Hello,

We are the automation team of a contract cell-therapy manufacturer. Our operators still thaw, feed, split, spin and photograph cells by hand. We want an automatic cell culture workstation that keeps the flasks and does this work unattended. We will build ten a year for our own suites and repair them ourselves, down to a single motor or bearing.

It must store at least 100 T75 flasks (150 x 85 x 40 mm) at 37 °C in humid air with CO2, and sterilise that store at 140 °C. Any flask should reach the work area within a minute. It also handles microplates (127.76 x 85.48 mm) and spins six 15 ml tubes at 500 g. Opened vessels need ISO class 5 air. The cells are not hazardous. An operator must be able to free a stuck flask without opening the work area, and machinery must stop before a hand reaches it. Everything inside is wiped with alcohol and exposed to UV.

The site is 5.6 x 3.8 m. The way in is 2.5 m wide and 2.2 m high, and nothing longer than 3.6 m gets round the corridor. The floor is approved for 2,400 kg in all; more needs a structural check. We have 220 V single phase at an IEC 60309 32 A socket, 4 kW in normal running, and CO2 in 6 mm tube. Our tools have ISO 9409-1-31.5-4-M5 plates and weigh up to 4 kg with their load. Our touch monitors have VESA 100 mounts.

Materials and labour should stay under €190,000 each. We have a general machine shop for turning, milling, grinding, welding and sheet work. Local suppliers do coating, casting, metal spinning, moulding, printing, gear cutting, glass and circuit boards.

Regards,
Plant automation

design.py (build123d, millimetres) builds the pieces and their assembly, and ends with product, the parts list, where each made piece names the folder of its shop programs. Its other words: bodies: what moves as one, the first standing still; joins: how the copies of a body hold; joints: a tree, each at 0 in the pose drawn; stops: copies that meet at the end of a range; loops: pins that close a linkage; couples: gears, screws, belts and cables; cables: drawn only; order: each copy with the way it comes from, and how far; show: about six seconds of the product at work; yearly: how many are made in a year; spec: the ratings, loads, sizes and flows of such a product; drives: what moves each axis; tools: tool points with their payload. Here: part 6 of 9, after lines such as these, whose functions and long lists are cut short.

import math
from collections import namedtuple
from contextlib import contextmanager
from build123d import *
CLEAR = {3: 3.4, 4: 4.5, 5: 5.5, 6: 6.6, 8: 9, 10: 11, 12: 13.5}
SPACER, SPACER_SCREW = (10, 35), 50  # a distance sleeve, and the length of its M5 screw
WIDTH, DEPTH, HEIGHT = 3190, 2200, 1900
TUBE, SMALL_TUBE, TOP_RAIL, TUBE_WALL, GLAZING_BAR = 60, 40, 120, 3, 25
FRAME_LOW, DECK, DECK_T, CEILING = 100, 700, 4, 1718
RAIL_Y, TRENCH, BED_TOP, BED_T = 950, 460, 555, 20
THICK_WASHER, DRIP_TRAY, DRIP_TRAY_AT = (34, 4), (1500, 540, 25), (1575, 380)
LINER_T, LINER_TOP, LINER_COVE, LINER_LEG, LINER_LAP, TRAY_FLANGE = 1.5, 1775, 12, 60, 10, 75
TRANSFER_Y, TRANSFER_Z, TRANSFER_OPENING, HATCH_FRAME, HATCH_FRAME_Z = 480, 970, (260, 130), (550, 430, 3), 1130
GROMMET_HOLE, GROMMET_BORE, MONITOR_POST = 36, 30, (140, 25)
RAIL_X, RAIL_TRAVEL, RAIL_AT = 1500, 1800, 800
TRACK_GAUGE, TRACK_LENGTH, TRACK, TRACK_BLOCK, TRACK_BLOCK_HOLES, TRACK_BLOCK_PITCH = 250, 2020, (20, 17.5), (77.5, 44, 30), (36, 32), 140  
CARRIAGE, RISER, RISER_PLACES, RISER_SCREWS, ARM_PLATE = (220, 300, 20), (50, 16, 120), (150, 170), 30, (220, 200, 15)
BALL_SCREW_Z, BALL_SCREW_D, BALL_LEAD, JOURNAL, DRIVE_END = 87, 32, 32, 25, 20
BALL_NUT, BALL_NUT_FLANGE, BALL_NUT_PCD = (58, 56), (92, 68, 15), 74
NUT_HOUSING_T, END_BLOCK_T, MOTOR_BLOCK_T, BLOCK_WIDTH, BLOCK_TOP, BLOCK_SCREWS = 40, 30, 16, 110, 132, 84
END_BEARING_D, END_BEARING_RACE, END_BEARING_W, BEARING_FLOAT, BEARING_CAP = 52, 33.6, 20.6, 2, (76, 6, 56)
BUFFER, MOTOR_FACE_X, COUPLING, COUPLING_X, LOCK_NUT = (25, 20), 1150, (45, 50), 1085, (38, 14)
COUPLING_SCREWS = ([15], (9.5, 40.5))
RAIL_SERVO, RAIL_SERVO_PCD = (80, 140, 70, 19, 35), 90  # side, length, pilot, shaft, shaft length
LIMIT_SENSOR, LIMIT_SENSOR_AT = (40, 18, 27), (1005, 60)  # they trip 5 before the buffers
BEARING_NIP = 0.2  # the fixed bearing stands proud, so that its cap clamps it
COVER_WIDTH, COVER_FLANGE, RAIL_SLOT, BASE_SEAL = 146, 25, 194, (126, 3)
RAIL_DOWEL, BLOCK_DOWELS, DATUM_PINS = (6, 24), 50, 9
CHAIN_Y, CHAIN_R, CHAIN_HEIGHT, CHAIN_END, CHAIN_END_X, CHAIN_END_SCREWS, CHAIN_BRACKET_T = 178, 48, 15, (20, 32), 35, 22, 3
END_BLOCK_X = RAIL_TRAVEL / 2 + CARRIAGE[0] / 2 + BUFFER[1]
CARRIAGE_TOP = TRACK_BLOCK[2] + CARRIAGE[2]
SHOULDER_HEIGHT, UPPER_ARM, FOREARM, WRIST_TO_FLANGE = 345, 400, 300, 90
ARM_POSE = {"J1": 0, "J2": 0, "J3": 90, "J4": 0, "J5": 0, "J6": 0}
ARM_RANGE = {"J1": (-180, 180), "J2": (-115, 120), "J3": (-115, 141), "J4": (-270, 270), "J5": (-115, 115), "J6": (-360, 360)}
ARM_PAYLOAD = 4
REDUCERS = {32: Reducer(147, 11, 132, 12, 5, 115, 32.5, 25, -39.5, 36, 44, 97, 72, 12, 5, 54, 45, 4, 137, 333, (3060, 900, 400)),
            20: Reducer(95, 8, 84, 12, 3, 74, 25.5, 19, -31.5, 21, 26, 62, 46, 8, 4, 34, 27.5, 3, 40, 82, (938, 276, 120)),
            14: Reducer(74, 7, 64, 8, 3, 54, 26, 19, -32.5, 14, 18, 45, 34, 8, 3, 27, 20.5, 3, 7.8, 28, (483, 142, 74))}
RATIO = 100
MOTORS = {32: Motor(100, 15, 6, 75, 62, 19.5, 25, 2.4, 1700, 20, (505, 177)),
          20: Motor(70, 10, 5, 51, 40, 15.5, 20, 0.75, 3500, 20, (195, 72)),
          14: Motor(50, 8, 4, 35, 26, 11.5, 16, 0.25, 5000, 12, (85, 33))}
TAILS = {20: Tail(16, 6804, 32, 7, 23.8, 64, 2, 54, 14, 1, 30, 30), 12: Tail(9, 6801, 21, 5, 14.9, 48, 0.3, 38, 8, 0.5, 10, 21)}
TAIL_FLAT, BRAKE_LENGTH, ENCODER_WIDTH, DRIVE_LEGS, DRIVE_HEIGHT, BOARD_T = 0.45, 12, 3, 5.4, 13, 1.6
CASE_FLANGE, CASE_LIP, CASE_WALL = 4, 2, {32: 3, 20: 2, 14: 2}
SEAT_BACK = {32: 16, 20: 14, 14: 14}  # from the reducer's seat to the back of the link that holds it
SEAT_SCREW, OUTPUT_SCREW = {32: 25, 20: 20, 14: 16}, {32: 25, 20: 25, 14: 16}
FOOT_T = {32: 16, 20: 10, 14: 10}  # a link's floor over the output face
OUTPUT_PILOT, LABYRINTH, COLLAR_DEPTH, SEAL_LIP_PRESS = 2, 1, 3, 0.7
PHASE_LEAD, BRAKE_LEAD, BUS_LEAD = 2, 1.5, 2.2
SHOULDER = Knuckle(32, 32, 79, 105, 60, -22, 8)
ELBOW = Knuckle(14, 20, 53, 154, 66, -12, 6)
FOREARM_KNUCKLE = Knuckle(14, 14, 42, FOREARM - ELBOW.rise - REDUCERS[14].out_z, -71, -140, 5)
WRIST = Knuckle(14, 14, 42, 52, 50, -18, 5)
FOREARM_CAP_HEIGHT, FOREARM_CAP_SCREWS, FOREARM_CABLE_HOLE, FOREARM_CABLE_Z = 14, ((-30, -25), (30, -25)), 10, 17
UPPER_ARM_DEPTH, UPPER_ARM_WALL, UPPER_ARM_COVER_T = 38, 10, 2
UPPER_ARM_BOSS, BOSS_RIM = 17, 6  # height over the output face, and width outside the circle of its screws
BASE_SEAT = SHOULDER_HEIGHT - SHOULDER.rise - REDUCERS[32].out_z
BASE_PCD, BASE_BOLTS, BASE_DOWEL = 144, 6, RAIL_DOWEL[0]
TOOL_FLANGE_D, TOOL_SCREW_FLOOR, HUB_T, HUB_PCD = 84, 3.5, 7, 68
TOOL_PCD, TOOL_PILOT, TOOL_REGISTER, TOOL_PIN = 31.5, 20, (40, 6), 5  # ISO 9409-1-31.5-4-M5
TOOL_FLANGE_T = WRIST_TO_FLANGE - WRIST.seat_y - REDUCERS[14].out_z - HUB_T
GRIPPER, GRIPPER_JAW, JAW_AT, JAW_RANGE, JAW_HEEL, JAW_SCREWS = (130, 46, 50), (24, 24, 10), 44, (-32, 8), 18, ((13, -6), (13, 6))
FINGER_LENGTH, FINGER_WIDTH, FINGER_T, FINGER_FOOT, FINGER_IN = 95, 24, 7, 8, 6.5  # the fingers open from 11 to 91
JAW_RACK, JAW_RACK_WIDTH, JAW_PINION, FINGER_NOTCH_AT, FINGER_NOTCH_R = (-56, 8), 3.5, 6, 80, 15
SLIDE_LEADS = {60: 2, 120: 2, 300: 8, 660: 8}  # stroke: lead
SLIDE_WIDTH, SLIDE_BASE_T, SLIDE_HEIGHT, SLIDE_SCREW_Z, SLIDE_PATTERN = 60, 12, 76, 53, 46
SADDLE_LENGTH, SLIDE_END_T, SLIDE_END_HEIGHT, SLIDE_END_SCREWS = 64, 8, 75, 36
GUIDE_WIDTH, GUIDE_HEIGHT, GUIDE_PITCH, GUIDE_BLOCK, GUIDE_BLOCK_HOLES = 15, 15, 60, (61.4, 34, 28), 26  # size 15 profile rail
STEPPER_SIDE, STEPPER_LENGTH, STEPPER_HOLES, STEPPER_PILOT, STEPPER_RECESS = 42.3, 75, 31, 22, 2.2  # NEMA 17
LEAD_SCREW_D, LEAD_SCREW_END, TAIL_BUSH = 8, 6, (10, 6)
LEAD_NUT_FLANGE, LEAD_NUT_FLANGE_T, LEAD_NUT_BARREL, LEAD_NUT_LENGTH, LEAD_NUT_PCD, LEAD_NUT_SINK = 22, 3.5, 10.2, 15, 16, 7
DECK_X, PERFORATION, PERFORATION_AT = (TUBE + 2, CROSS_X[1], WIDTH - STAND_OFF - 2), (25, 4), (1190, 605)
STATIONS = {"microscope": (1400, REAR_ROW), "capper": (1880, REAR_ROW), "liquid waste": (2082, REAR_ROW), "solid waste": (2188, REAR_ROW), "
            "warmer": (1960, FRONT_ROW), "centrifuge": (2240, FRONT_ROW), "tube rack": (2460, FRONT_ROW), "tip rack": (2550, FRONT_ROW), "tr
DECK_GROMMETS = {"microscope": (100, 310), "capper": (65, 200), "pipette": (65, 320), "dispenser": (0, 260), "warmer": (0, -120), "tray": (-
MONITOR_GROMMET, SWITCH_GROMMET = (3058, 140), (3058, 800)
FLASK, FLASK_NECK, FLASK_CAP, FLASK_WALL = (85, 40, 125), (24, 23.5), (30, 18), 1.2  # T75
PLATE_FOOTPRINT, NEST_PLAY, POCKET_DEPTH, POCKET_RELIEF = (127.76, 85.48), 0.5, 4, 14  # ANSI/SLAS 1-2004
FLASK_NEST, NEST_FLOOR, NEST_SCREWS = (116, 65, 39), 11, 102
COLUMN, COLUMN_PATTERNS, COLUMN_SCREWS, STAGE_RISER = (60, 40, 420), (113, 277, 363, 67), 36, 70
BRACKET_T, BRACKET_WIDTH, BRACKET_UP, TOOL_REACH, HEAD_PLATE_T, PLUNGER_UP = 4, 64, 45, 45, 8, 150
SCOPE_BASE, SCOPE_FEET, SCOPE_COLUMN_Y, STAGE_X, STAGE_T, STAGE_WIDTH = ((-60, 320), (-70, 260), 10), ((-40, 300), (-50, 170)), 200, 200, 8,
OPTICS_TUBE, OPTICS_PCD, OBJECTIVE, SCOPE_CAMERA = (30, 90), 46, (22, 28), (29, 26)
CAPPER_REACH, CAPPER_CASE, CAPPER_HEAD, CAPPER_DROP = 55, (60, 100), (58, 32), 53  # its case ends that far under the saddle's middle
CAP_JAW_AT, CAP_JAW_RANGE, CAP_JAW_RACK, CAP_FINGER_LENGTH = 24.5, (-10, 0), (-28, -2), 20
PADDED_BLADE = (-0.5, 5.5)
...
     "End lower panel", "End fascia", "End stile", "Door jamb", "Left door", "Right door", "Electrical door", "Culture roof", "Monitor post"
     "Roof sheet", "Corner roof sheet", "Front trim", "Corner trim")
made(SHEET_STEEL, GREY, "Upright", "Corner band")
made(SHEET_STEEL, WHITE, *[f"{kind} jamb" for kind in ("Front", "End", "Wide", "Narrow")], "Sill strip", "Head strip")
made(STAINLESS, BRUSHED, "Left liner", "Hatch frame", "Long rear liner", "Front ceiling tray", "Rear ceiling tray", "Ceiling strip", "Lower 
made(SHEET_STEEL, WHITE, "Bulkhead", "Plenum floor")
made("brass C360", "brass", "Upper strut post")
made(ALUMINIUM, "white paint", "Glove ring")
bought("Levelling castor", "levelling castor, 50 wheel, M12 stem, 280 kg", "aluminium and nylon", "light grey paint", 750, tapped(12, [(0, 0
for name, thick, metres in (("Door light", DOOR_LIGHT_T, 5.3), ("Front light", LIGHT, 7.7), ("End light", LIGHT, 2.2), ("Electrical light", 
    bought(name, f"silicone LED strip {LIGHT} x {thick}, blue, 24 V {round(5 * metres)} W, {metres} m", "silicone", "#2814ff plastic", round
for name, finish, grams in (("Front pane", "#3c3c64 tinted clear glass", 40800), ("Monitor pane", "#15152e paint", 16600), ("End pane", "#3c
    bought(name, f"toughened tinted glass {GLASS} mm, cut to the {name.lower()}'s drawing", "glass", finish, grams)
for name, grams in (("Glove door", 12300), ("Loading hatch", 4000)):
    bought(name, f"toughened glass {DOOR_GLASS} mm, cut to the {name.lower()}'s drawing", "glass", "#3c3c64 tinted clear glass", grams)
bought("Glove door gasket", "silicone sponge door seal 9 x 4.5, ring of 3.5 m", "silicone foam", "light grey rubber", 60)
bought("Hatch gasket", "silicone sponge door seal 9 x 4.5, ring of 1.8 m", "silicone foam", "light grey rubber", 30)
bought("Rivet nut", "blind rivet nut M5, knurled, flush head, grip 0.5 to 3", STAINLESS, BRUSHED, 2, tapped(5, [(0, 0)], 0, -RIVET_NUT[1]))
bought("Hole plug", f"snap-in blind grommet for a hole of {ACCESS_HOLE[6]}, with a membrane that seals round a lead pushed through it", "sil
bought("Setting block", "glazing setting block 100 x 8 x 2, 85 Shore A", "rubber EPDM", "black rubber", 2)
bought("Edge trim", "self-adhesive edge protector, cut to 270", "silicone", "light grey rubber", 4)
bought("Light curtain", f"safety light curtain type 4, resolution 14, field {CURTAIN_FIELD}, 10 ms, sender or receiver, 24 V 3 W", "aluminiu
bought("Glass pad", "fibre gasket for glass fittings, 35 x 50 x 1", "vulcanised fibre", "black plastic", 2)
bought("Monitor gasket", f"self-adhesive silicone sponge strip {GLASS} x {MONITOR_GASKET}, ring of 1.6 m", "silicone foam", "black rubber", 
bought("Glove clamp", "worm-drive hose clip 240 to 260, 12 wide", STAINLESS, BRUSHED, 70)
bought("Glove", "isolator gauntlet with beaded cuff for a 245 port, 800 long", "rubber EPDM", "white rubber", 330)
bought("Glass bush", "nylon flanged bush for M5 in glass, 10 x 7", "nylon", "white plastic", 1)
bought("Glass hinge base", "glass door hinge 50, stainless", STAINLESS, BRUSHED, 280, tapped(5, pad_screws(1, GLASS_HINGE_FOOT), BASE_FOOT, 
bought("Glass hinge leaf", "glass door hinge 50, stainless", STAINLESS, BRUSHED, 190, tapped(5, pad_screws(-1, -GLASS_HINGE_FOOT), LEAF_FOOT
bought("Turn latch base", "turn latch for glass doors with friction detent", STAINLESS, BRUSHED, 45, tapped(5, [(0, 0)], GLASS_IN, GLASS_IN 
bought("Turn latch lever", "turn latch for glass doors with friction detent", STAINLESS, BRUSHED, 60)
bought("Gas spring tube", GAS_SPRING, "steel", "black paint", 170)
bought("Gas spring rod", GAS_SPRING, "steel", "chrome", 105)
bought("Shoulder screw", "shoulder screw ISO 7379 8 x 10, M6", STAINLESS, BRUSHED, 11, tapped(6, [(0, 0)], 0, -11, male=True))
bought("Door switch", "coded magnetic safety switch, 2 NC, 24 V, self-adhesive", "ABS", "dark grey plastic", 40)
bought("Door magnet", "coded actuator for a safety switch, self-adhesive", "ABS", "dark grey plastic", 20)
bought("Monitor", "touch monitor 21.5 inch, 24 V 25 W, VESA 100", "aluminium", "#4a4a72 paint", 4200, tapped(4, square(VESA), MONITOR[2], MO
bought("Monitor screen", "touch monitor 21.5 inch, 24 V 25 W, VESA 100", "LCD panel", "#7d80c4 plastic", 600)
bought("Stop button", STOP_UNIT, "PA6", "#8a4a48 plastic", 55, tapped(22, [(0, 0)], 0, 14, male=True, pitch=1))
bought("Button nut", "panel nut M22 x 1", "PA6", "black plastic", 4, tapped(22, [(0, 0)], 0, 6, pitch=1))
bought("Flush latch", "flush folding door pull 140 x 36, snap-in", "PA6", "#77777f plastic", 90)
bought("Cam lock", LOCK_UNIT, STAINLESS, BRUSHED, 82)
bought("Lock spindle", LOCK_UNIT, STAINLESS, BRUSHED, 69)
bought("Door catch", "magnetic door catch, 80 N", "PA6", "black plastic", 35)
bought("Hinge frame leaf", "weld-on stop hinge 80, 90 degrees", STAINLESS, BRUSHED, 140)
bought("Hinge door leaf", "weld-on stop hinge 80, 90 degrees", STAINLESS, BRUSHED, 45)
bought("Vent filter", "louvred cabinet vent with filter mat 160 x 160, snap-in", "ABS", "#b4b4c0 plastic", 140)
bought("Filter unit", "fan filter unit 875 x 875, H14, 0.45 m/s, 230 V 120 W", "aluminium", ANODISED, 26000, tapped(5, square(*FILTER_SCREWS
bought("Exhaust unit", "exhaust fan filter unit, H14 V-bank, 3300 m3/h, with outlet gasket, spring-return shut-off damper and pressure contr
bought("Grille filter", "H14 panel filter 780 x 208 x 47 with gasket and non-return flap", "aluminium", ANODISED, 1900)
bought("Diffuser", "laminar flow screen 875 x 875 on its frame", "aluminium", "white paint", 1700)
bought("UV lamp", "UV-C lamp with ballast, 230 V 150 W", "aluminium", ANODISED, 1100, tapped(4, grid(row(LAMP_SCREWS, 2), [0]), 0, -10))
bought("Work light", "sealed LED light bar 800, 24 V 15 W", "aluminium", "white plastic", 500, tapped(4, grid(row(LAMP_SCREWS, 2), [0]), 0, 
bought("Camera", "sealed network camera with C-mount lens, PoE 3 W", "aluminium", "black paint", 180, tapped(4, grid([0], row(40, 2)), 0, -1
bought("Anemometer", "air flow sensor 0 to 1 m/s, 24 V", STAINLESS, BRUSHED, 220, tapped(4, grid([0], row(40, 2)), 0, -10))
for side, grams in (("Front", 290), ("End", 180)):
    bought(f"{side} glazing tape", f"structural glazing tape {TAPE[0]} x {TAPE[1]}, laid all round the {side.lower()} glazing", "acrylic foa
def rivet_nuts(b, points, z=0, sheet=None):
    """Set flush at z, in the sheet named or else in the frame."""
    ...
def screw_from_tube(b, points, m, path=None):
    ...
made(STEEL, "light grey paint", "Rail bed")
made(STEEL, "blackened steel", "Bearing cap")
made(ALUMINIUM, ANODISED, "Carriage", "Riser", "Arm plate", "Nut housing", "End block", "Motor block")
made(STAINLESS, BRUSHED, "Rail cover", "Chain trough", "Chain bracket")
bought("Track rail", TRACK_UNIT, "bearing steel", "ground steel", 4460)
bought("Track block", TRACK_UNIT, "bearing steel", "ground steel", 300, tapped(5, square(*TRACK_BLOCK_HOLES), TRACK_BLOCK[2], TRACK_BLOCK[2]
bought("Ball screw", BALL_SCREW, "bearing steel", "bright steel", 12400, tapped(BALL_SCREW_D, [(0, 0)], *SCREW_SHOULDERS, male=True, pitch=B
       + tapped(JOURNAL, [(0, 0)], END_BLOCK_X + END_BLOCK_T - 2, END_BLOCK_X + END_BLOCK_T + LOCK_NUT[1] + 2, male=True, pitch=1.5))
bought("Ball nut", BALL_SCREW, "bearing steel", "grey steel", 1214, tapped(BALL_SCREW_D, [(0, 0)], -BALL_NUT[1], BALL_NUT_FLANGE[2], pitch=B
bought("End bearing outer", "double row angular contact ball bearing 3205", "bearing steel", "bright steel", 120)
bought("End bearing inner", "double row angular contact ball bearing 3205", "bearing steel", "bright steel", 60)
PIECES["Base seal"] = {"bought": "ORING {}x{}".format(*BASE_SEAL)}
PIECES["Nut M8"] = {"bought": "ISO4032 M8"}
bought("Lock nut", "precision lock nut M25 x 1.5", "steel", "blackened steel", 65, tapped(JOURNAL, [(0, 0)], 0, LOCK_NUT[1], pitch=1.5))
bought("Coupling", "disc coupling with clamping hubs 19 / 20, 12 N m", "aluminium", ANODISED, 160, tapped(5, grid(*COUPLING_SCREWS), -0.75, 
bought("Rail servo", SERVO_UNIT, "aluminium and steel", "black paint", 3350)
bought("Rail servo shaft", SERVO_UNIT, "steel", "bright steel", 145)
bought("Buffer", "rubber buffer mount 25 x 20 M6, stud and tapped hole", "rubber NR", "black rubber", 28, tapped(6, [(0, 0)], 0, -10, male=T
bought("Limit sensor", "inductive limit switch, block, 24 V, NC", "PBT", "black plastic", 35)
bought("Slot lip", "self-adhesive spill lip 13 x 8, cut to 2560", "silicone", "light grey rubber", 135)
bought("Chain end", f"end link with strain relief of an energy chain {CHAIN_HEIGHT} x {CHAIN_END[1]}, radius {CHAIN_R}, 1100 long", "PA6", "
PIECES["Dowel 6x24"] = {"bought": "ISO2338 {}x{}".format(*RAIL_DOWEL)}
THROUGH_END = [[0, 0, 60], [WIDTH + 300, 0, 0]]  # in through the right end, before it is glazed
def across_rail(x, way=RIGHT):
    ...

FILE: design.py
def fit_rail(b):
    """Gives the top of the risers."""
    bed, outer = b.at(Pos(RAIL_X, RAIL_Y, BED_TOP)), END_BLOCK_X + END_BLOCK_T
    bed.several("Thick washer", BED_BOLT_PLACES, -BED_T - THICK_WASHER[1])  # ground to suit, until all six lie in one plane
    with bed.group("rail", [[0, 0, 260], [WIDTH, 0, 0]]) as g:
        plate, dowel_z = g.put("Rail bed"), 8 - RAIL_DOWEL[1]
        g.several("Dowel 6x24", DATUM_PLACES, -BED_T, press=plate)
        g.several("Track rail", grid([0], row(TRACK_GAUGE, 2)))
        g.screws(5, 20, [(x, y) for x, _ in rail_holes(TRACK_LENGTH) for y in row(TRACK_GAUGE, 2)], TRACK[1] - 8.5)
        g.several("Limit sensor", SENSOR_PLACES)
        g.screws(5, 20, SENSOR_PLACES, 10)
        moving = g.at(Pos(RAIL_AT, 0), "carriage")
        moving.several("Track block", square(TRACK_BLOCK_PITCH, TRACK_GAUGE), way=RIGHT, travel=600)
        with moving.group("carriage") as c:
            carriage = c.put("Carriage", Pos(0, 0, TRACK_BLOCK[2]))
            c.put("Nut housing", across_rail(-NUT_HOUSING_T / 2))
            c.screws(8, 20, grid([0], row(BLOCK_SCREWS, 2)), TRACK_BLOCK[2] + 9, DOWN)
            c.several("Dowel 6x24", grid([0], row(BLOCK_DOWELS, 2)), CARRIAGE_TOP + dowel_z, DOWN, press=carriage)
            c.several("Riser", square(*RISER_PLACES), CARRIAGE_TOP)
            c.screws(6, 20, RISER_SCREW_PLACES, TRACK_BLOCK[2] + 10, DOWN)
        moving.screws(5, 25, TRACK_BLOCK_SCREWS, CARRIAGE_TOP)
        g.put("Chain trough")
        g.screws(4, 10, [TROUGH_SCREW], LINER_T)
        moving.put("Chain bracket", Pos(0, 0, CARRIAGE_TOP))
        moving.screws(5, 12, CHAIN_BRACKET_SCREWS, CARRIAGE_TOP + CHAIN_BRACKET_T)
        for holder, z, length in ((g, LINER_T, 25), (moving, CHAIN_SEAT, 20)):
            holder.put("Chain end", Pos(CHAIN_END_X, CHAIN_Y, z))
            holder.screws(4, length, CHAIN_SCREWS, z + CHAIN_HEIGHT)
        nut_seat = moving.at(across_rail(NUT_HOUSING_T / 2))
        screw, nut = g.step([g.copy("Ball screw", across_rail(0), "ball screw"), nut_seat.copy("Ball nut")], RIGHT, 2400)
        nut_seat.screws(8, 30, BALL_NUT_SCREWS, BALL_NUT_FLANGE[2])
        for way, kind, seat, x in zip((LEFT, RIGHT), ("Floating", "Fixed"), SCREW_SHOULDERS, BLOCK_XS):
            end = g.at(across_rail(way[0] * END_BLOCK_X, way))
            with end.group(f"{kind.lower()} end") as e:
                housing = e.put("End block")
                buffer = e.put("Buffer", Pos(0, CARRIAGE_TOP - CARRIAGE[2] / 2 - BALL_SCREW_Z) * FLIP, DOWN)
            g.screws(8, 30, grid([x], row(BLOCK_SCREWS, 2)), -BED_T, DOWN)
            outer_ring, inner_ring = end.unit({"End bearing outer": None, "End bearing inner": "ball screw"}, Pos(0, 0, abs(seat) - END_BLOCK_X))
            JOINS.extend([[outer_ring, housing, "press"], [inner_ring, screw, "press"]])  # k5 journals; the outer rings are a push fit in H7, where the floating one slides
            stop("rail", way[0] * RAIL_TRAVEL / 2 - RAIL_AT, carriage, buffer)
        cap = g.at(across_rail(outer + BEARING_NIP))
        cap.put("Lock nut", body="ball screw")
        cap.put("Bearing cap")
        cap.screws(5, 16, square(BEARING_CAP[2]), BEARING_CAP[1])
        coupling = g.put("Coupling", across_rail(COUPLING_X) * Rot(0, 0, 180), RIGHT, body="ball screw", clamp=screw)
        g.put("Motor block", across_rail(MOTOR_FACE_X - MOTOR_BLOCK_T), RIGHT)
        g.screws(8, 30, grid(BLOCK_XS[2:], row(BLOCK_SCREWS, 2)), -BED_T, DOWN)
        g.several("Dowel 6x24", grid(BLOCK_XS, row(BLOCK_DOWELS, 2)), dowel_z, DOWN, press=plate)
        face = g.at(across_rail(MOTOR_FACE_X, LEFT))
        motor, shaft = face.unit({"Rail servo": None, "Rail servo shaft": "ball screw"}, way=DOWN)
        face.screws(6, 20, circle(RAIL_SERVO_PCD, 4, 45), -8, DOWN)
        g.at(across_rail(COUPLING_X) * Rot(0, 0, 180) * Plane.XZ.location, "ball screw").screws(5, 16, grid(*COUPLING_SCREWS), 7)
    JOINS.append([coupling, shaft, "clamp"])
    screw_from_tube(bed.at(Pos(0, 0, -BED_T - THICK_WASHER[1]) * FLIP), BED_BOLT_PLACES, 8)
    bed.joint("rail", "slide", "carriage", RIGHT, (-RAIL_TRAVEL / 2 - RAIL_AT, RAIL_TRAVEL / 2 - RAIL_AT), (RAIL_AT, TRACK_GAUGE / 2, TRACK[1]))
    bed.joint("ball screw", "hinge", "ball screw", RIGHT, at=(outer, 0, BALL_SCREW_Z))
    COUPLES.append({"follows": "ball screw", "drive": "rail", "ratio": -360 / BALL_LEAD, "between": [screw, nut], "unit": True})
    drive("rail", (motor, shaft), 420, 1260, 500, True)
    return bed.at(Pos(RAIL_AT, 0, CARRIAGE_TOP + RISER[2]), "carriage")


def seat_arm(risers):
    top = ARM_PLATE[2]
    with risers.group("arm", THROUGH_END) as g:
        fit_arm(g.at(Pos(0, 0, top)))
        with g.group("arm plate", DOWN) as p:
            plate = p.put("Arm plate")
            p.several("Dowel 6x24", circle(BASE_PCD, 2, 30), press=plate)
            p.put("Base seal", Pos(0, 0, top - 0.3 * BASE_SEAL[1]))
        g.screws(6, 20, circle(BASE_PCD, BASE_BOLTS), 6.5, DOWN)
    for side in row(RISER_PLACES[1], 2):
        risers.screws(6, 20, [spot for spot in RISER_SCREW_PLACES if spot[1] == side], top - 6.5, travel=60)


def seal_rail_slots(b):
    for turn, plates in ((0, (2, 4)), (180, (1, 3))):
        side = b.at(Pos(middle_of(COVER_X), RAIL_Y, DECK) * Rot(0, 0, turn))
        for place, carriers in ((Pos(0, COVER_WIDTH / 2), "Rail cover-1"), (Pos(0, RAIL_SLOT / 2) * Rot(0, 0, 180), [f"Deck plate {k}-1" for k in plates])):
            side.put("Slot lip", place, travel=60, glue=carriers)


# ---------------------------------------------------------------- arm: pieces and order

ARM_WHITE = "#f1f1ee paint"
made(ALUMINIUM, ARM_WHITE, "Arm base", "Upper arm", *[f"{link} {part}" for link in ("Shoulder", "Elbow", "Forearm", "Wrist") for part in ("foot", "ring")])
made("resin", ARM_WHITE, "Shoulder hood", "Elbow hood", "Forearm hood", "Wrist hood", "Forearm cap")
made("aluminium 5052-H32", ARM_WHITE, "Upper arm cover")
made(ALUMINIUM, ANODISED, "Wrist hub", "Tool flange", "Finger")
PIECES["Hood insert"] = {"bought": "INSERT M3x6", "material": "brass"}
PIECES["Dowel 4x10"] = {"bought": "ISO2338 4x10"}
for size, r in REDUCERS.items():
    m = MOTORS[size]
    reducer = f"strain wave reducer, hollow unit {size} with raised output, {RATIO} to 1, {r.rated} N m, crossed roller output bearing"
    motor = f"frameless torque motor {m.d} x {m.stack}, bore {m.bore}, {m.torque} N m, 48 V"
    made(ALUMINIUM, ANODISED, f"Joint case {size}")
    made("aluminium 7075-T6", ANODISED, f"Rotor shaft {size}")
    made(STAINLESS, BRUSHED, f"Cable liner {size}")
    bought(f"Reducer housing {size}", reducer, "alloy steel", "grey steel", r.grams[0])
    bought(f"Reducer output {size}", reducer, "bearing steel", "bright steel", r.grams[1], tapped(r.out_m, circle(r.out_pcd, r.out_bolts, 180 / r.out_bolts), r.out_z, r.out_z - 2 * r.out_m - 1))
    bought(f"Wave generator {size}", reducer, "alloy steel", "bright steel", r.grams[2], tapped(r.in_m, circle(r.in_pcd, 3), r.in_z, r.in_z + r.in_m + 2.3))
    bought(f"Stator {size}", motor, "laminated steel and copper", "copper", m.grams[0])
    bought(f"Rotor {size}", motor, "steel ring with neodymium magnets", "nickel", m.grams[1])
    bought(f"Joint seal {size}", f"V-ring seal {r.body}, FKM", "rubber FKM", "black rubber", round(r.body / 12))
for tail, t in TAILS.items():
    brake = f"thin spring-applied brake {t.brake_torque} N m, 24 V 7 W, bore {tail}"
    servo = f"ring servo drive board 48 V {t.amps} A peak with 19 bit absolute encoder, battery-free turn counter, 24 V output, EtherCAT, safe torque off"
    PIECES[f"Tail bearing outer {tail}"] = PIECES[f"Tail bearing inner {tail}"] = {"bought": f"BEARING {t.bearing}"}
    bought(f"Brake {tail}", brake, "steel", "zinc steel", round(t.brake_d ** 2 / 22))
    bought(f"Brake disc {tail}", brake, "steel with linings", "blackened steel", tail)
    bought(f"Joint drive {tail}", servo, "FR4", "green plastic", t.brake_d - 20)
    bought(f"Encoder ring {tail}", f"magnetic ring for absolute encoder, bore {tail}", "steel", "blackened steel", tail / 2)
GRIPPER_UNIT = "electric parallel gripper, servo motor with rack and pinion, 80 stroke, 20 to 140 N, self-locking, 24 V 1.2 A, RS-485"  # the hand is set to 60 N
bought("Gripper", GRIPPER_UNIT, "aluminium", "dark grey paint", 620)
bought("Gripper pinion", GRIPPER_UNIT, "steel", "bright steel", 6)
bought("Gripper jaw", GRIPPER_UNIT, "stainless steel", BRUSHED, 45, tapped(4, JAW_SCREWS, GRIPPER_JAW[2], 1))
ARM_JOINTS = {}


def fit_joint(seat, name, size, link, holder_moves=False):
    """Builds a joint aside and screws it into its seat. link is the body on its output."""
    r, m = REDUCERS[size], MOTORS[size]
    t, (low, case_floor, back), spinning = TAILS[m.tail], joint_levels(size), f"{name} rotor"
    with seat.group(f"{name} joint") as b:
        housing, output, generator = b.unit({f"Reducer housing {size}": None, f"Reducer output {size}": link, f"Wave generator {size}": spinning})
        shaft = b.put(f"Rotor shaft {size}", way=DOWN, body=spinning)
        b.at(body=spinning).screws(r.in_m, m.screw, circle(r.in_pcd, 3), low, DOWN)
        rotor = b.put(f"Rotor {size}", Pos(0, 0, low), DOWN, body=spinning, glue=shaft)
        with b.group(f"{name} case", DOWN) as c:
            case = c.put(f"Joint case {size}")
            _, inner = c.unit({f"Tail bearing outer {m.tail}": None, f"Tail bearing inner {m.tail}": spinning}, Pos(0, 0, back + CASE_LIP))
            stator = c.put(f"Stator {size}", Pos(0, 0, low), glue=case)
        b.unit({f"Brake {m.tail}": None, f"Brake disc {m.tail}": spinning}, Pos(0, 0, back), DOWN)
        b.put(f"Encoder ring {m.tail}", Pos(0, 0, back - BRAKE_LENGTH - 1 - ENCODER_WIDTH), DOWN, body=spinning, glue=shaft)
        board = b.put(f"Joint drive {m.tail}", Pos(0, 0, back - BRAKE_LENGTH), DOWN)
        b.screws(3, 25, circle(t.pcd, 3), back - BRAKE_LENGTH - DRIVE_LEGS - BOARD_T, DOWN)
        b.put(f"Cable liner {size}", Pos(0, 0, back - BRAKE_LENGTH - DRIVE_HEIGHT), DOWN, glue=board)
    JOINS.append([inner, shaft, "press"])
    seat.screws(r.m, SEAT_SCREW[size], circle(r.pcd, r.bolts), r.flange_t)
    seat.put(f"Joint seal {size}", Pos(0, 0, r.out_z - OUTPUT_PILOT), press=housing)
    span = [end - ARM_POSE[name] for end in ARM_RANGE[name]]
    if holder_moves:
        seat.at(body=link).joint(name, "hinge", seat.body, span=span)
    else:
        seat.joint(name, "hinge", link, span=span)
    seat.joint(spinning, "hinge", spinning)
    COUPLES.append({"follows": spinning, "drive": name, "ratio": RATIO if holder_moves else -RATIO, "between": [generator, housing if holder_moves else output], "unit": True})
    drive(name, (stator, rotor), r.rated, r.peak, m.rpm * 6 / RATIO, True)
    pads = back - BRAKE_LENGTH - DRIVE_LEGS
    for (x, y), colour in zip(shifted(circle(1.2 * PHASE_LEAD, 3, 180), -t.pcd / 2), ("red", "white", "black")):
        winding = [(-m.gap / 2, y, low - PHASE_LEAD), (x, y, low - PHASE_LEAD)] if m.gap > t.pcd else [(x, y, low - m.winding)]
        cable(PHASE_LEAD, seat.run(3 * PHASE_LEAD, *winding, (x, y, pads)), finish=f"{colour} plastic")
    for x, colour in zip(row(2 * BRAKE_LEAD, 2), ("red", "black")):
        cable(BRAKE_LEAD, seat.run(0, (x, t.pcd / 2, back - BRAKE_LENGTH), (x, t.pcd / 2, pads)), finish=f"{colour} plastic")
    ARM_JOINTS[name] = (seat, back - BRAKE_LENGTH - DRIVE_HEIGHT, t, size)
    return seat.at(Pos(0, 0, r.out_z), link)


def ring_place(k):
    return facing((0, k.seat_y, k.rise), REAR, LEFT)


def fit_yoke(b, link, k, screw):
    screws, dowels = ring_fixings(k)
    with b.group(f"{link} yoke") as g:
        foot = g.put(f"{link} foot", Rot(0, 180, 0) if k is ELBOW else HERE)
        g.several("Dowel 4x10", dowels, foot_top(k) - 5, press=foot)
        g.put(f"{link} ring", ring_place(k))
        g.screws(k.m, screw, screws, foot_top(k) - 12 if k is ELBOW else k.m + 1.5 - OUTPUT_PILOT, DOWN)
    return b.at(ring_place(k))


def screw_to_output(b, size, floor_t=None):
    r = REDUCERS[size]
    b.screws(r.out_m, OUTPUT_SCREW[size], circle(r.out_pcd, r.out_bolts, 180 / r.out_bolts), floor_t or FOOT_T[size])


def fit_hood(seat, link, k):
    with seat.group(f"{link} hood", REAR, 220) as g:
        g.several("Hood insert", hood_screws(k), -SEAT_BACK[k.held], glue=g.put(f"{link} hood"))
    seat.screws(3, 20, hood_screws(k), 12 - SEAT_BACK[k.held])


def fit_knuckle(b, link, k, screw, joint, next_link):
    seat = fit_yoke(b, link, k, screw)
    screw_to_output(b, k.below)
    output = fit_joint(seat, joint, k.held, next_link)
    fit_hood(seat, link, k)
    return output


def jaw_sides(face, name, at):
    return [face.at(Rot(0, 0, turn) * Pos(at, 0), f"{name} jaw {k + 1}") for k, turn in enumerate((0, 180))]


def jaw_works(face, unit, name, at=JAW_AT):
    """The pinion and the two jaws of a bought gripper whose face lies at z = 0."""
    return [face.copy(f"{unit} pinion", Pos(0, 0, -29.95), f"{name} pinion"), *[side.copy(f"{unit} jaw") for side in jaw_sides(face, name, at)]]


def fit_fingers(face, name, parts, finger, force, at=JAW_AT, span=JAW_RANGE, pad=None):
    """parts: what carries the jaws, the pinion and the jaws; pad: a pad's place on its jaw."""
    case, pinion, *jaws = parts
    for side, jaw, slide, axis in zip(jaw_sides(face, name, at), jaws, (name, f"counter {name}"), (RIGHT, LEFT)):
        blade = side.put(finger, Pos(0, 0, GRIPPER_JAW[2]) * Rot(90, 0, 0), travel=60)
        side.screws(4, 16, JAW_SCREWS, GRIPPER_JAW[2] + FINGER_FOOT)
        if pad:
            side.put("Jaw pad", pad, LEFT, 10, glue=blade)
        face.joint(slide, "slide", side.body, axis, span, (at * axis[0], 0, 0))
        for end in span:
            stop(slide, end, jaw, case)
    face.joint(f"{name} pinion", "hinge", f"{name} pinion", at=(0, 0, -15))
    COUPLES.append({"follows": f"{name} pinion", "drive": name, "ratio": -360 / (math.pi * JAW_PINION), "between": [pinion, jaws[0]], "unit": True})
    COUPLES.append({"follows": f"counter {name}", "drive": f"{name} pinion", "ratio": -math.pi * JAW_PINION / 360, "between": [jaws[1], pinion], "unit": True})
    drive(name, (case, pinion), force, force, 50, True)  # no brake: its gearing locks itself


def fit_gripper(b):
    r, b = REDUCERS[14], b.at(Rot(0, 0, 22.5))
    hub = b.put("Wrist hub")
    b.screws(r.out_m, 8, circle(r.out_pcd, r.out_bolts), TOOL_SCREW_FLOOR)
    b = b.at(Pos(0, 0, HUB_T))
    b.several("Dowel 4x10", circle(HUB_PCD, 2), -4.5, press=hub)
    flange_copy = b.put("Tool flange")
    b.screws(4, 10, circle(HUB_PCD, 4, 45), TOOL_SCREW_FLOOR)
    b = b.at(Pos(0, 0, TOOL_FLANGE_T))
    TOOLS.append({"on": flange_copy, "at": b.point(), "payload_kg": ARM_PAYLOAD})
    face = b.at(Pos(0, 0, GRIPPER[2]))
    parts = b.step([b.copy("Gripper"), *jaw_works(face, "Gripper", "grip")], UP, 60)
    b.screws(5, 16, circle(TOOL_PCD, 4, 45), 8)
    fit_fingers(face, "grip", parts, "Finger", 60)


def fit_arm(b):
    """From the base's underside outward."""
    seat = b.at(Pos(0, 0, BASE_SEAT))
    seat.put("Arm base")
    out = fit_joint(seat, "J1", 32, "shoulder").at(Rot(0, 0, 180 + ARM_POSE["J1"]))
    upper = fit_knuckle(out, "Shoulder", SHOULDER, 20, "J2", "upper arm").at(Rot(0, 0, ARM_POSE["J2"]))
    upper.put("Upper arm")
    screw_to_output(upper, 32, UPPER_ARM_BOSS)
    top = upper.at(Pos(0, UPPER_ARM))
    with top.at(Pos(0, 0, -REDUCERS[20].out_z) * Rot(0, 0, 180 + ARM_POSE["J3"]) * ring_place(ELBOW).inverse(), "elbow").group("elbow", FRONT) as elbow:
        seat = fit_yoke(elbow, "Elbow", ELBOW, 20)
        fit_joint(seat, "J3", 20, "upper arm", holder_moves=True)
        out = fit_joint(elbow.at(Rot(0, 180, 0)), "J4", 14, "forearm")
        fit_hood(seat, "Elbow", ELBOW)
    screw_to_output(top, 20, UPPER_ARM_BOSS)
    upper.put("Upper arm cover", Pos(0, 0, UPPER_ARM_DEPTH))
    upper.screws(4, 10, upper_arm_screws(), UPPER_ARM_DEPTH + UPPER_ARM_COVER_T)
    out = fit_knuckle(Bench(out.frame, out.body, b.steps).at(Rot(0, 0, ARM_POSE["J4"])), "Forearm", FOREARM_KNUCKLE, 12, "J5", "wrist")
    forearm = ARM_JOINTS["J5"][0].at(ring_place(FOREARM_KNUCKLE).inverse() * Pos(0, 0, FOOT_T[14]))
    forearm.put("Forearm cap", travel=30)
    forearm.screws(3, 16, FOREARM_CAP_SCREWS, FOREARM_CAP_HEIGHT - 4)
    fit_gripper(fit_knuckle(out.at(Rot(0, 0, ARM_POSE["J5"])), "Wrist", WRIST, 12, "J6", "hand"))


# ---------------------------------------------------------------- slides: pieces and order

made(ALUMINIUM, ANODISED, "Slide end plate", "Slide saddle", *[f"Slide base {stroke}" for stroke in SLIDE_LEADS])
GUIDE = "profile rail and carriage 15, standard, stainless, cut to length, 11.4 kN"
bought("Guide block", GUIDE, "stainless steel", "ground steel", 180, tapped(4, square(GUIDE_BLOCK_HOLES), GUIDE_BLOCK[2], GUIDE_BLOCK[2] - 5.5))
for stroke, lead in SLIDE_LEADS.items():
    stepper = f"lead screw stepper motor NEMA 17, Tr8 x {lead}, 24 V 2 A, 0.55 N m, absolute encoder" + (", brake" if lead > 2 else "")
    bought(f"Guide rail {stroke}", GUIDE, "stainless steel", "ground steel", round(1.45 * (stroke + SADDLE_LENGTH)))
    bought(f"Slide motor {lead}", stepper, "steel and aluminium", "black paint", 520 if lead > 2 else 430, tapped(3, square(STEPPER_HOLES), 0, -4.6))
    bought(f"Lead screw {stroke}", stepper, STAINLESS, BRUSHED, round(0.33 * (stroke + 110)), tapped(8, [(0, 0)], 3, SLIDE_END_T + stroke + SADDLE_LENGTH - 1, male=True, pitch=lead))
    bought(f"Lead nut {lead}", stepper, "brass", "brass", 14, tapped(8, [(0, 0)], -LEAD_NUT_FLANGE_T, LEAD_NUT_LENGTH - LEAD_NUT_FLANGE_T, pitch=lead))
bought("Tail bush", "sintered bush 6 x 10 x 6", "sintered bronze", "bronze", 2)
SOCKETS = {}


def fit_slide(b, name, stroke, out, **more):
    """Builds a slide in place, its saddle that far out from the motor's end, and gives the saddle's top."""
    lead, half, x, spinning = SLIDE_LEADS[stroke], (stroke + SADDLE_LENGTH) / 2, out - stroke / 2, f"{name} screw"
    moving, end_screws = b.at(Pos(x, 0), f"{name} saddle"), grid(row(SLIDE_END_SCREWS, 2), [SLIDE_BASE_T / 2 - SLIDE_SCREW_Z])
    b.put(f"Slide base {stroke}")
    b.screws(5, 20, slide_fixings(stroke), SLIDE_BASE_T)
    b.put(f"Guide rail {stroke}", Pos(0, 0, SLIDE_BASE_T))
    b.screws(4, 20, rail_holes(2 * half - 2), SLIDE_BASE_T + GUIDE_HEIGHT - 5.3, travel=100)
    moving.put("Guide block", Pos(0, 0, SLIDE_BASE_T), LEFT, out + 100)
    saddle = moving.put("Slide saddle")
    moving.screws(4, 20, square(GUIDE_BLOCK_HOLES), SLIDE_BASE_T + GUIDE_BLOCK[2] + 15.5)
    nut_seat = moving.at(facing((LEAD_NUT_SINK - SADDLE_LENGTH / 2, 0, SLIDE_SCREW_Z), RIGHT, REAR))
    nut = nut_seat.put(f"Lead nut {lead}", way=DOWN)
    nut_seat.screws(3, 8, circle(LEAD_NUT_PCD, 2), -LEAD_NUT_FLANGE_T, DOWN)
    head = b.at(facing((-half - SLIDE_END_T, 0, SLIDE_SCREW_Z), RIGHT, REAR))
    with head.group(f"{name} motor", DOWN, stroke + 100) as h:
        motor, screw = h.unit({f"Slide motor {lead}": None, f"Lead screw {stroke}": spinning})
        plate = h.put("Slide end plate", travel=stroke + 100)
        h.screws(3, 8, square(STEPPER_HOLES), SLIDE_END_T - 4)
    head.screws(4, 16, end_screws, 0, DOWN)
    tail = b.at(facing((half + SLIDE_END_T, 0, SLIDE_SCREW_Z), LEFT, FRONT))
    with tail.group(f"{name} tail", DOWN, 20) as h:
        tail_plate = h.put("Slide end plate")
        h.put("Tail bush", Pos(0, 0, SLIDE_END_T - TAIL_BUSH[1]), press=tail_plate)
    tail.screws(4, 16, end_screws, 0, DOWN)
    b.joint(name, "slide", moving.body, RIGHT, (-out, stroke - out), (x, 0, SLIDE_BASE_T + GUIDE_HEIGHT), **more)
    b.joint(spinning, "hinge", spinning, RIGHT, at=(-half - SLIDE_END_T, 0, SLIDE_SCREW_Z))
    stop(name, -out, saddle, plate)
    stop(name, stroke - out, saddle, tail_plate)
    COUPLES.append({"follows": spinning, "drive": name, "ratio": -360 / lead, "between": [screw, nut], "unit": True})
    drive(name, (motor, screw), *((130, 200, 80, True) if lead > 2 else (260, 260 if name == "plunger" else 400, 20)))  # lead 2 locks itself; the plunger is capped to spare its bracket
    socket(name, head, (0, 0, -STEPPER_LENGTH), DOWN)
    return moving.at(Pos(0, 0, SLIDE_HEIGHT))


# ---------------------------------------------------------------- deck and stations: pieces and order

made(STAINLESS, BRUSHED, *[f"Deck plate {k}" for k in (1, 2, 3, 4)], *[f"{tool} bracket" for tool in ("Optics", "Lamp", "Barrel", "Piston")], "Microscope base", "Ejector rod", "Ejector plate",
     "Tip cone", "Pipette piston", "Pump stand", "Rack plate", "Rack post", "Thick washer", *[f"Centrifuge {part}" for part in ("plate", "cradle", "housing", "lid")], "Hub collar", "Transfer tray", "Transfer nest")
made(ALUMINIUM, ANODISED, "Column", "Stage riser", "Microscope stage", "Head plate", "Warming block", "Pipette barrel", "Cap finger", "Clamp finger")
made("aluminium 7075-T6", "black anodised aluminium", "Centrifuge rotor")
made(ACETAL, "white plastic", "Flask nest")
bought("Grommet", f"silicone cable grommet {GROMMET_HOLE} x {GROMMET_BORE} for {LINER_T} to {DECK_T} sheet", "silicone", "light grey rubber", 6)
bought("Flask", "culture flask T75", "PS", "#e6c8d2 plastic", 48, prop=True)
bought("Flask cap", "vented cap of a culture flask", "HDPE", "#2a62c8 plastic", 5, prop=True)
bought("Sample tube", "conical tube 15 ml, filled and capped", "PP", "#b9cdf0 plastic", 22, prop=True)
bought("Pipette tip", "filter tip 10 ml", "PP", "#e8e8e0 plastic", 5)
bought("Deck sealant", "clean room joint sealant, neutral cure, 80 ml", "silicone", "light grey rubber", 85)
bought("Optical tube", "video microscope with plan objective 4x / 0.10, working distance 17.15, and C-mount camera, PoE 3 W", "aluminium", "black paint", 290, tapped(4, circle(OPTICS_PCD, 4, 45), 0, 8))
bought("Illuminator", "collimated LED illuminator, 24 V 3 W", "aluminium", "black paint", 110, tapped(4, circle(OPTICS_PCD, 4, 45), 0, 8))
CAPPER_UNIT = "electric rotary gripper, servo motors, rack and pinion jaws, 20 stroke, 100 N, self-locking, endless turn, 1.5 N m, 24 V 2 A, RS-485"
PUMP_UNIT = "peristaltic pump with stepper motor, three rollers, 24 V 1 A, 100 ml a minute"
SPIN_UNIT = "AC servo motor 130, 230 V 1.5 kW, 4.8 N m, 3000 rpm, 20 kg cm2, absolute encoder, 24 V brake, IP67, keyed shaft"  # the rotor has 17 times its inertia, and stops in 2.5 s
bought("Capper case", CAPPER_UNIT, "aluminium", "dark grey paint", 1150)
bought("Capper head", CAPPER_UNIT, "aluminium", "dark grey paint", 250)
bought("Capper pinion", CAPPER_UNIT, "steel", "bright steel", 6)
bought("Capper jaw", CAPPER_UNIT, "stainless steel", BRUSHED, 58, tapped(4, JAW_SCREWS, GRIPPER_JAW[2], 1))
bought("Jaw pad", "gripper pad with V groove 24 x 18 x 7, 70 Shore A", "silicone", "red rubber", 3)
PIECES["Piston seal"] = {"bought": f"ORING {PISTON[0]}x{PISTON_SEAL}"}
bought("Pump", PUMP_UNIT, "PPS and steel", "white plastic", 380, tapped(4, circle(PUMP_SCREWS, 2), 0, 8))
bought("Pump rotor", PUMP_UNIT, "PPS", "dark grey plastic", 20)
bought("Nozzle", "dispensing nozzle with barb, bore 2", "stainless steel 316", BRUSHED, 4)
bought("Heater cartridge", "heating cartridge 8 x 60, 24 V 40 W, with PT1000 and thermal fuse", STAINLESS, BRUSHED, 16)
bought("Spacer", f"distance sleeve {SPACER[0]} x {CLEAR[5]} x {SPACER[1]}", STAINLESS, BRUSHED, 15)
bought("Spin servo", SPIN_UNIT, "aluminium and steel", "black paint", 7600)
bought("Spin servo shaft", SPIN_UNIT, "steel", "bright steel", 300, tapped(8, [(0, 0)], SPIN_SERVO[4], SPIN_SERVO[4] - 19))
bought("Hub seal", "V-ring seal 45, FKM", "rubber FKM", "black rubber", 7)
bought("Lid seal", "edge-grip wiper lip seal, vulcanised ring for a mouth of 232", "rubber EPDM", "black rubber", 28)
bought("Waste bin", "drop-in waste bin 8 l, lidded, with a drop hole", "PP", "yellow plastic", 560)
bought("Waste canister", "drop-in liquid waste canister 5 l with funnel, autoclavable", "PP", "white plastic", 420)
bought("Bottle cooler", "drop-in Peltier cooling well with thermostat, 4 C, 24 V 60 W", "aluminium and foam", BRUSHED, 3400)
bought("Media bottle", "media bottle 500 ml, filled, with dip tube, vent filter and sterile connector", "PETG", "#e6c8d2 plastic", 590, prop=True)


def socket(name, b, at, way):
    """Notes where a lead is plugged in, and the way that it leaves."""
    SOCKETS[name] = b.at(facing(at, way))


def drill_deck(b, points, d):
    DECK_HOLES.extend((*b.point(x, y)[:2], d) for x, y in points)


def screw_from_below(b, m, length, points):
    b.screws(m, length, points, -DECK_T, DOWN, travel=length + TUBE + 10)
    drill_deck(b, points, CLEAR[m])

def fit_deck(b):
    deck = b.at(Pos(0, 0, DECK))
    for number in (1, 2, 3, 4):
        rivet_nuts(deck, deck_screws(number), -DECK_T)
        with deck.group(f"deck plate {number}", [[15, 0, 0]] * (number == 2) + [THROUGH_END[0], [0, 200 if number % 2 else -200, 0], THROUGH_END[1]]) as g:
            plate = g.put(f"Deck plate {number}", Pos(0, 0, -DECK_T))
            if number == 3:  # welded tight, they make the deck the floor of the centrifuge's bowl
                g.put("Hub collar", Pos(*STATIONS["centrifuge"]), weld=plate)
                g.put("Centrifuge housing", Pos(*STATIONS["centrifuge"], BOWL_TOP - BOWL_T) * FLIP, weld=plate)
        for y in sorted({y for _, y in deck_screws(number)}):
            deck.screws(5, 12, [spot for spot in deck_screws(number) if spot[1] == y], travel=160)
        drill_deck(deck, deck_screws(number), CLEAR[5])
    deck.steps.append({"put": [deck.copy("Deck sealant", Pos(0, 0, -DECK_T), glue=["Deck plate 1-1", "Deck plate 3-1"])], "in_place": "poured"})
    ties = b.at(Pos(0, RAIL_Y, DECK - DECK_T))
    rivet_nuts(ties, COVER_SCREWS)
    ties.put("Rail cover", Pos(0, 0, DECK_T) * FLIP, [[0, 0, 100], [WIDTH, 0, 0]])
    ties.screws(5, 12, COVER_SCREWS, DECK_T, travel=80)
    grommets = [MONITOR_GROMMET, SWITCH_GROMMET, *[shifted([spot], *STATIONS[name])[0] for name, spot in DECK_GROMMETS.items()]]
    for x, y in grommets:
        deck.put("Grommet", Pos(x, y), snap=f"Deck plate {1 + 2 * (x > DECK_X[1]) + (y > RAIL_Y)}-1")
    drill_deck(deck, grommets, GROMMET_HOLE)
    lay_flask(b.at(Pos(TRANSFER_NEST_X, TRANSFER_Y, TRANSFER_Z)), "Transfer nest-1")
    return {name: deck.at(Pos(*spot)) for name, spot in STATIONS.items()}


def capped_flask(b, place, nest, way=UP):
    with b.group(f"flask {len(PLACES.get('Flask', [])) + 1}", way) as g:
        flask = g.put("Flask", place, rests=nest)
        g.put("Flask cap", place, tuple(Plane(place).z_dir), press=flask)


def lay_flask(b, nest, way=UP):
    """Flat on z = 0, with its neck toward -x."""
    capped_flask(b, facing((FLASK[2] / 2, 0, FLASK[1] / 2), LEFT, REAR), nest, way)


def on_column(y, pattern):
    """A slide's place on a column, its motor at the top."""
    return facing((0, y, COLUMN_PATTERNS[pattern]), FRONT, DOWN)


def column_screws(y):
    return grid(row(COLUMN_SCREWS, 2), [y + COLUMN[1] / 2])


def fit_bracket(saddle, piece, reach, inverted=False, length=12, t=BRACKET_T, up=BRACKET_UP):
    """On an upright saddle whose x looks down; gives the tool's seat."""
    sense = -1 if inverted else 1
    place = facing((sense * up, 0, reach), (-sense, 0, 0), (0, sense, 0))
    saddle.put(piece, place)
    saddle.screws(5, length, square(SLIDE_PATTERN), t)
    return saddle.at(place)


def fit_microscope(b):
    top = BUFFER[1] + SCOPE_BASE[2]
    with b.at(Pos(0, 0, top)).group("microscope", THROUGH_END) as g:
        g.put("Microscope base", Pos(0, 0, -SCOPE_BASE[2]))
        g.step([g.copy("Buffer", Pos(x, y, -SCOPE_BASE[2]) * FLIP) for x, y in grid(*SCOPE_FEET)], DOWN, 30)
        g.put("Column", Pos(0, SCOPE_COLUMN_Y))
        g.screws(8, 20, column_screws(SCOPE_COLUMN_Y), -SCOPE_BASE[2], DOWN)
        saddle = fit_slide(g.at(on_column(SCOPE_COLUMN_Y, 0)), "focus", 60, 10)
        seat = fit_bracket(saddle, "Optics bracket", SCOPE_COLUMN_Y - SLIDE_HEIGHT)
        seat.put("Optical tube", Pos(0, 0, BRACKET_T))
        seat.screws(4, 10, circle(OPTICS_PCD, 4, 45), 0, DOWN, travel=40)
        socket("microscope camera", seat, (SCOPE_CAMERA[0] / 2, 0, -14), RIGHT)
        seat = fit_bracket(g.at(on_column(SCOPE_COLUMN_Y, 2)), "Lamp bracket", SCOPE_COLUMN_Y, inverted=True)
        seat.put("Illuminator", Pos(0, 0, BRACKET_T), travel=60)
        seat.screws(4, 10, circle(OPTICS_PCD, 4, 45), 0, DOWN)
        socket("illuminator", seat, (0, 0, BRACKET_T - 12), DOWN)
        g.put("Stage riser", Pos(STAGE_X, 0))
        g.screws(5, 20, square(SLIDE_PATTERN, x=STAGE_X), -SCOPE_BASE[2], DOWN)
        saddle = fit_slide(g.at(Pos(STAGE_X, 0, STAGE_RISER) * Rot(0, 0, 180)), "stage x", 120, 60)
        saddle = fit_slide(saddle.at(Rot(0, 0, 90)), "stage y", 120, 60).at(Rot(0, 0, 90))
        stage = saddle.put("Microscope stage", Pos(-STAGE_X, 0), travel=60)
        saddle.screws(5, 16, square(SLIDE_PATTERN), STAGE_T)
        lay_flask(saddle.at(Pos(-STAGE_X, 0, STAGE_T - POCKET_DEPTH)), stage, [[0, 0, 20], [0, -200, 0]])
    screw_from_below(b, 6, 10, grid(*SCOPE_FEET))


def fit_nest(b, z=0):
    nest = b.put("Flask nest", Pos(0, 0, z), [[0, -120, 0], *THROUGH_END])
    screw_from_below(b, 5, 20, circle(NEST_SCREWS, 2))
    return nest


INTO_NEST = [[0, 0, FLASK_NEST[2] - NEST_FLOOR + 2], [0, -120, 0], *THROUGH_END]


def fit_capper(b):
    """A second gripper clamps a flask or a tube (against 1.9 N m), while the head grips its cap, unscrews it and keeps it."""
    y, high = SLIDE_HEIGHT + CAPPER_REACH, CAPPER_CASE[1]
    with b.group("capper", THROUGH_END) as g:
        g.put("Column", Pos(0, y))
        saddle = fit_slide(g.at(on_column(y, 1)), "capper lift", 60, 0)
        seat = saddle.at(facing((CAPPER_DROP, 0, CAPPER_REACH), RIGHT, FRONT))
        face = seat.at(Pos(0, 0, CAPPER_HEAD[1]), "capper head")
        case, *parts = saddle.step([seat.copy("Capper case"), seat.copy("Capper head", body=face.body), *jaw_works(face, "Capper", "cap grip", CAP_JAW_AT)], UP, 60)
        saddle.screws(5, 20, square(SLIDE_PATTERN), 10, travel=110)
        pad = facing((PADDED_BLADE[0], 0, GRIPPER_JAW[2] + CAP_FINGER_LENGTH - JAW_PAD[1] / 2), LEFT, REAR)
        fit_fingers(face, "cap grip", parts, "Cap finger", 100, CAP_JAW_AT, CAP_JAW_RANGE, pad)
        foot = g.at(on_column(y, 3) * Rot(0, 0, 90))
        jaws = foot.at(Pos(0, 0, GRIPPER[2]))
        clamp = foot.step([foot.copy("Gripper"), *jaw_works(jaws, "Gripper", "vessel grip", JAW_AT + JAW_RANGE[1])], UP, 60)
        foot.screws(5, 16, circle(TOOL_PCD, 4, 45), 8, travel=80)
        fit_fingers(jaws, "vessel grip", clamp, "Clamp finger", 140, JAW_AT + JAW_RANGE[1], (JAW_RANGE[0] - JAW_RANGE[1], 0), facing((PADDED_BLADE[0], 0, CLAMP_REACH), LEFT, UP))
    screw_from_below(b, 8, 20, column_screws(y))
    seat.joint("capper spin", "hinge", face.body)
    drive("capper spin", (case, parts[0]), 0.5, 1.5, 720)
    socket("capper head", seat, (0, 0, -high), DOWN)
    socket("vessel clamp", foot, (GRIPPER[0] / 2 - 12, 0, 0), DOWN)
    capped_flask(b, Pos(0, 0, NEST_FLOOR), fit_nest(b), INTO_NEST)


def fit_pipette(b):
    """A traverse takes it from the flask to the canister's funnel, where it gives up the spent medium, and to the bin, where it drops its tip."""
    x, y = PIPETTE_HOME - PIPETTE_TRAVERSE / 2, 3 * SLIDE_HEIGHT + HEAD_PLATE_T + TOOL_REACH
    with b.group("pipette", THROUGH_END) as g:
        g.put("Column", Pos(x, y))
        saddle = fit_slide(g.at(Pos(x, 0) * on_column(y, 2) * Rot(0, 0, -90)), "pipette traverse", PIPETTE_TRAVERSE, PIPETTE_HOME)
        saddle = fit_slide(saddle.at(Rot(0, 0, 90)), "pipette lift", 300, 0)
        saddle.put("Head plate", Rot(0, 0, 90))
        plate = saddle.at(Pos(0, 0, HEAD_PLATE_T))
        plunger = fit_slide(plate.at(Pos(-PLUNGER_UP, 0)), "plunger", 60, 0)
        seat = fit_bracket(plate, "Barrel bracket", SLIDE_HEIGHT + TOOL_REACH, True, 20).at(Pos(0, 0, BRACKET_T) * FLIP)
        with seat.group("barrel", DOWN) as h:
            barrel = h.put("Pipette barrel")
            h.put("Piston seal", Pos(0, 0, -0.8 * PISTON_SEAL))
            cone = h.put("Tip cone", Pos(0, 0, -BARREL[1]), DOWN, press=barrel)
        seat.screws(4, 10, circle(BARREL_PCD, 4, 45), BRACKET_T)
        plunger.put("Pipette piston", facing((BRACKET_UP, 0, TOOL_REACH), LEFT), LEFT)
        yoke, rods, low = fit_bracket(plunger, "Piston bracket", TOOL_REACH), circle(EJECTOR_RODS, 2), -EJECTOR_ROD[1] - EJECTOR_T
        yoke.screws(5, 12, [(0, 0)], BRACKET_T)
        yoke.several("Ejector rod", rods, way=DOWN, travel=130)
        yoke.screws(3, 8, rods, BRACKET_T)
        yoke.put("Ejector plate", Pos(0, 0, low), DOWN)
        yoke.screws(3, 8, rods, low, DOWN)
        seat.put("Pipette tip", Pos(0, 0, -BARREL[1] - TIP_DRAW), DOWN, 30, press=cone)  # the arm wedges it on
    screw_from_below(b, 8, 20, shifted(column_screws(y), x))
    b.put("Flask", Pos(0, 0, NEST_FLOOR), INTO_NEST, rests=fit_nest(b))


def fit_dispenser(b):
    with b.group("dispenser", THROUGH_END) as g:
        g.several("Nozzle", circle(NOZZLE_PCD, 3, -90), STAND[2], press=g.put("Pump stand"))
        rivet_nuts(g.at(Rot(0, 180, 0)), STAND_SCREWS, sheet="Pump stand-1")
        for k, (x, z) in enumerate(PUMP_PLACES):
            name, face = f"pump {k + 1}", g.at(facing((x, STAND[1], z), FRONT, RIGHT))
            drive(name, face.unit({"Pump": None, "Pump rotor": name}), 0.3, 0.45, 1800)
            face.screws(4, 10, circle(PUMP_SCREWS, 2), -STAND_T, DOWN)
            face.joint(name, "hinge", name)
            socket(name, face, (0, 0, -PUMP[1]), DOWN)
    screw_from_below(b, 5, 16, STAND_SCREWS)
    fit_nest(b, STAND_T)


def fit_warmer(b):
    b.several("Spacer", square(*WARMER_SCREWS))
    with b.at(Pos(0, 0, SPACER[1])).group("warmer") as g:
        warmer = g.put("Warming block")
        g.put("Heater cartridge", facing((0, -WARMER[1] / 2, HEATER_Z), REAR), FRONT)
        g.screws(6, 5, [(0, HEATER_SCREW_Y)], HEATER_Z + 0.02 - HEATER[0] / 2 - 5, DOWN, "Set")
        lay_flask(g.at(Pos(0, 0, WARMER[2] - POCKET_DEPTH)), warmer)
        socket("warmer", g, (0, -WARMER[1] / 2, HEATER_Z), FRONT)
    screw_from_below(b, 5, SPACER_SCREW, square(*WARMER_SCREWS))


def fit_centrifuge(b):
    """The motor stands on four buffers in a cradle that hangs under the deck on screws of its own. The lid's screw locks itself, so that it stays shut without power.
    The bowl is welded to the deck, sealed at its hub and its lid, and holds 0.6 l below the collar's top; with the lid off, the rotor lifts out through the mouth for cleaning."""
    cradle, hangers, mounts = -DECK_T - SPACER[1], square(*CRADLE_HANGERS), circle(SPIN_MOUNTS, 4)
    face = cradle + BUFFER[1]
    with b.at(Pos(0, 0, face)).group("centrifuge drive", DOWN, 120) as g:
        g.put("Centrifuge plate")
        g.step([g.copy("Buffer", Pos(x, y) * FLIP) for x, y in mounts], DOWN, 30)
        motor = g.unit({"Spin servo": None, "Spin servo shaft": "centrifuge rotor"}, way=DOWN)
        g.screws(8, 20, circle(SPIN_SERVO_PCD, 4, 45), -SPIN_FLANGE_T, DOWN)
        g.put("Centrifuge cradle", Pos(0, 0, -BUFFER[1] - CRADLE[2]), DOWN, 250)
        g.screws(6, 10, mounts, -BUFFER[1] - CRADLE[2], DOWN)
        g.put("Limit sensor", Pos(*IMBALANCE_AT, -BUFFER[1]))  # trips when an uneven load swings the motor
        g.screws(5, 16, [IMBALANCE_AT], 10 - BUFFER[1])
        g.several("Spacer", hangers, -BUFFER[1])
        socket("centrifuge", g, (0, 0, -SPIN_SERVO[1] - 5), DOWN)
        socket("imbalance", g, (0, IMBALANCE_AT[1] - LIMIT_SENSOR[1] / 2, -10), FRONT)
    spinning = b.at(Pos(0, 0, face + 3 + ROTOR_HUB[1]), "centrifuge rotor")
    b.screws(5, SPACER_SCREW, hangers, travel=200)
    with spinning.group("centrifuge rotor") as g:
        rotor = g.put("Centrifuge rotor")
        g.put("Hub seal", way=DOWN, press=rotor)
    spinning.put("Thick washer", Pos(0, 0, ROTOR_SEAT))
    spinning.screws(8, 20, [(0, 0)], ROTOR_SEAT + THICK_WASHER[1], travel=90)
    b.put("Lid seal", Pos(0, 0, BOWL_TOP), snap="Centrifuge housing-1")
    for mouth in rotor_mouths()[::ROTOR_PLACES // 2]:
        spinning.at(mouth).put("Sample tube", Pos(0, 0, SAMPLE_TUBE[1] - ROTOR_HOLE[1]), rests=rotor)
    drill_deck(b, hangers, CLEAR[5])
    drill_deck(b, [(0, 0)], HUB_COLLAR[1])
    b.joint("centrifuge", "hinge", spinning.body, at=(0, 0, face))
    drive("centrifuge", motor, 4.8, 14, 18000, True)
    stand = b.at(Pos(-LID_STROKE / 2, -LID_REACH))
    with stand.group("centrifuge lid") as g:
        g.put("Stage riser")
        saddle = fit_slide(g.at(Pos(0, 0, STAGE_RISER)), "centrifuge lid", LID_STROKE, LID_STROKE)
        saddle.put("Centrifuge lid", Pos(0, LID_REACH) * Rot(0, 0, 180))
        saddle.screws(5, 12, square(SLIDE_PATTERN), LID_T)
    screw_from_below(stand, 5, 16, square(SLIDE_PATTERN))


def fit_cooler(b):
    """It keeps the bottles in use beside the pumps, in reach of the gloves; the lines are primed into an empty flask."""
    cooler = b.put("Bottle cooler", travel=COOLER[1] + 60, rests="Deck plate 4-1")
    b.several("Media bottle", circle(BOTTLE_PCD, 3, 90), -COOLER_WELL[1], travel=200, rests=cooler)
    drill_deck(b, [(0, 0)], COOLER[0])
    socket("cooler", b, (0, 0, -COOLER[1]), DOWN)


def fit_rack(b, holding, collar):
    with b.group(f"{holding.lower()} rack") as g:
        g.several("Rack post", square(*RACK_SCREWS))
        plate, top = g.put("Rack plate", Pos(0, 0, RACK_POST[1])), RACK_POST[1] + RACK[2]
        g.screws(5, 12, square(*RACK_SCREWS), top)
        g.several(holding, rack_holes()[2:6], top + collar, travel=200, rests=plate)
    screw_from_below(b, 5, 12, square(*RACK_SCREWS))
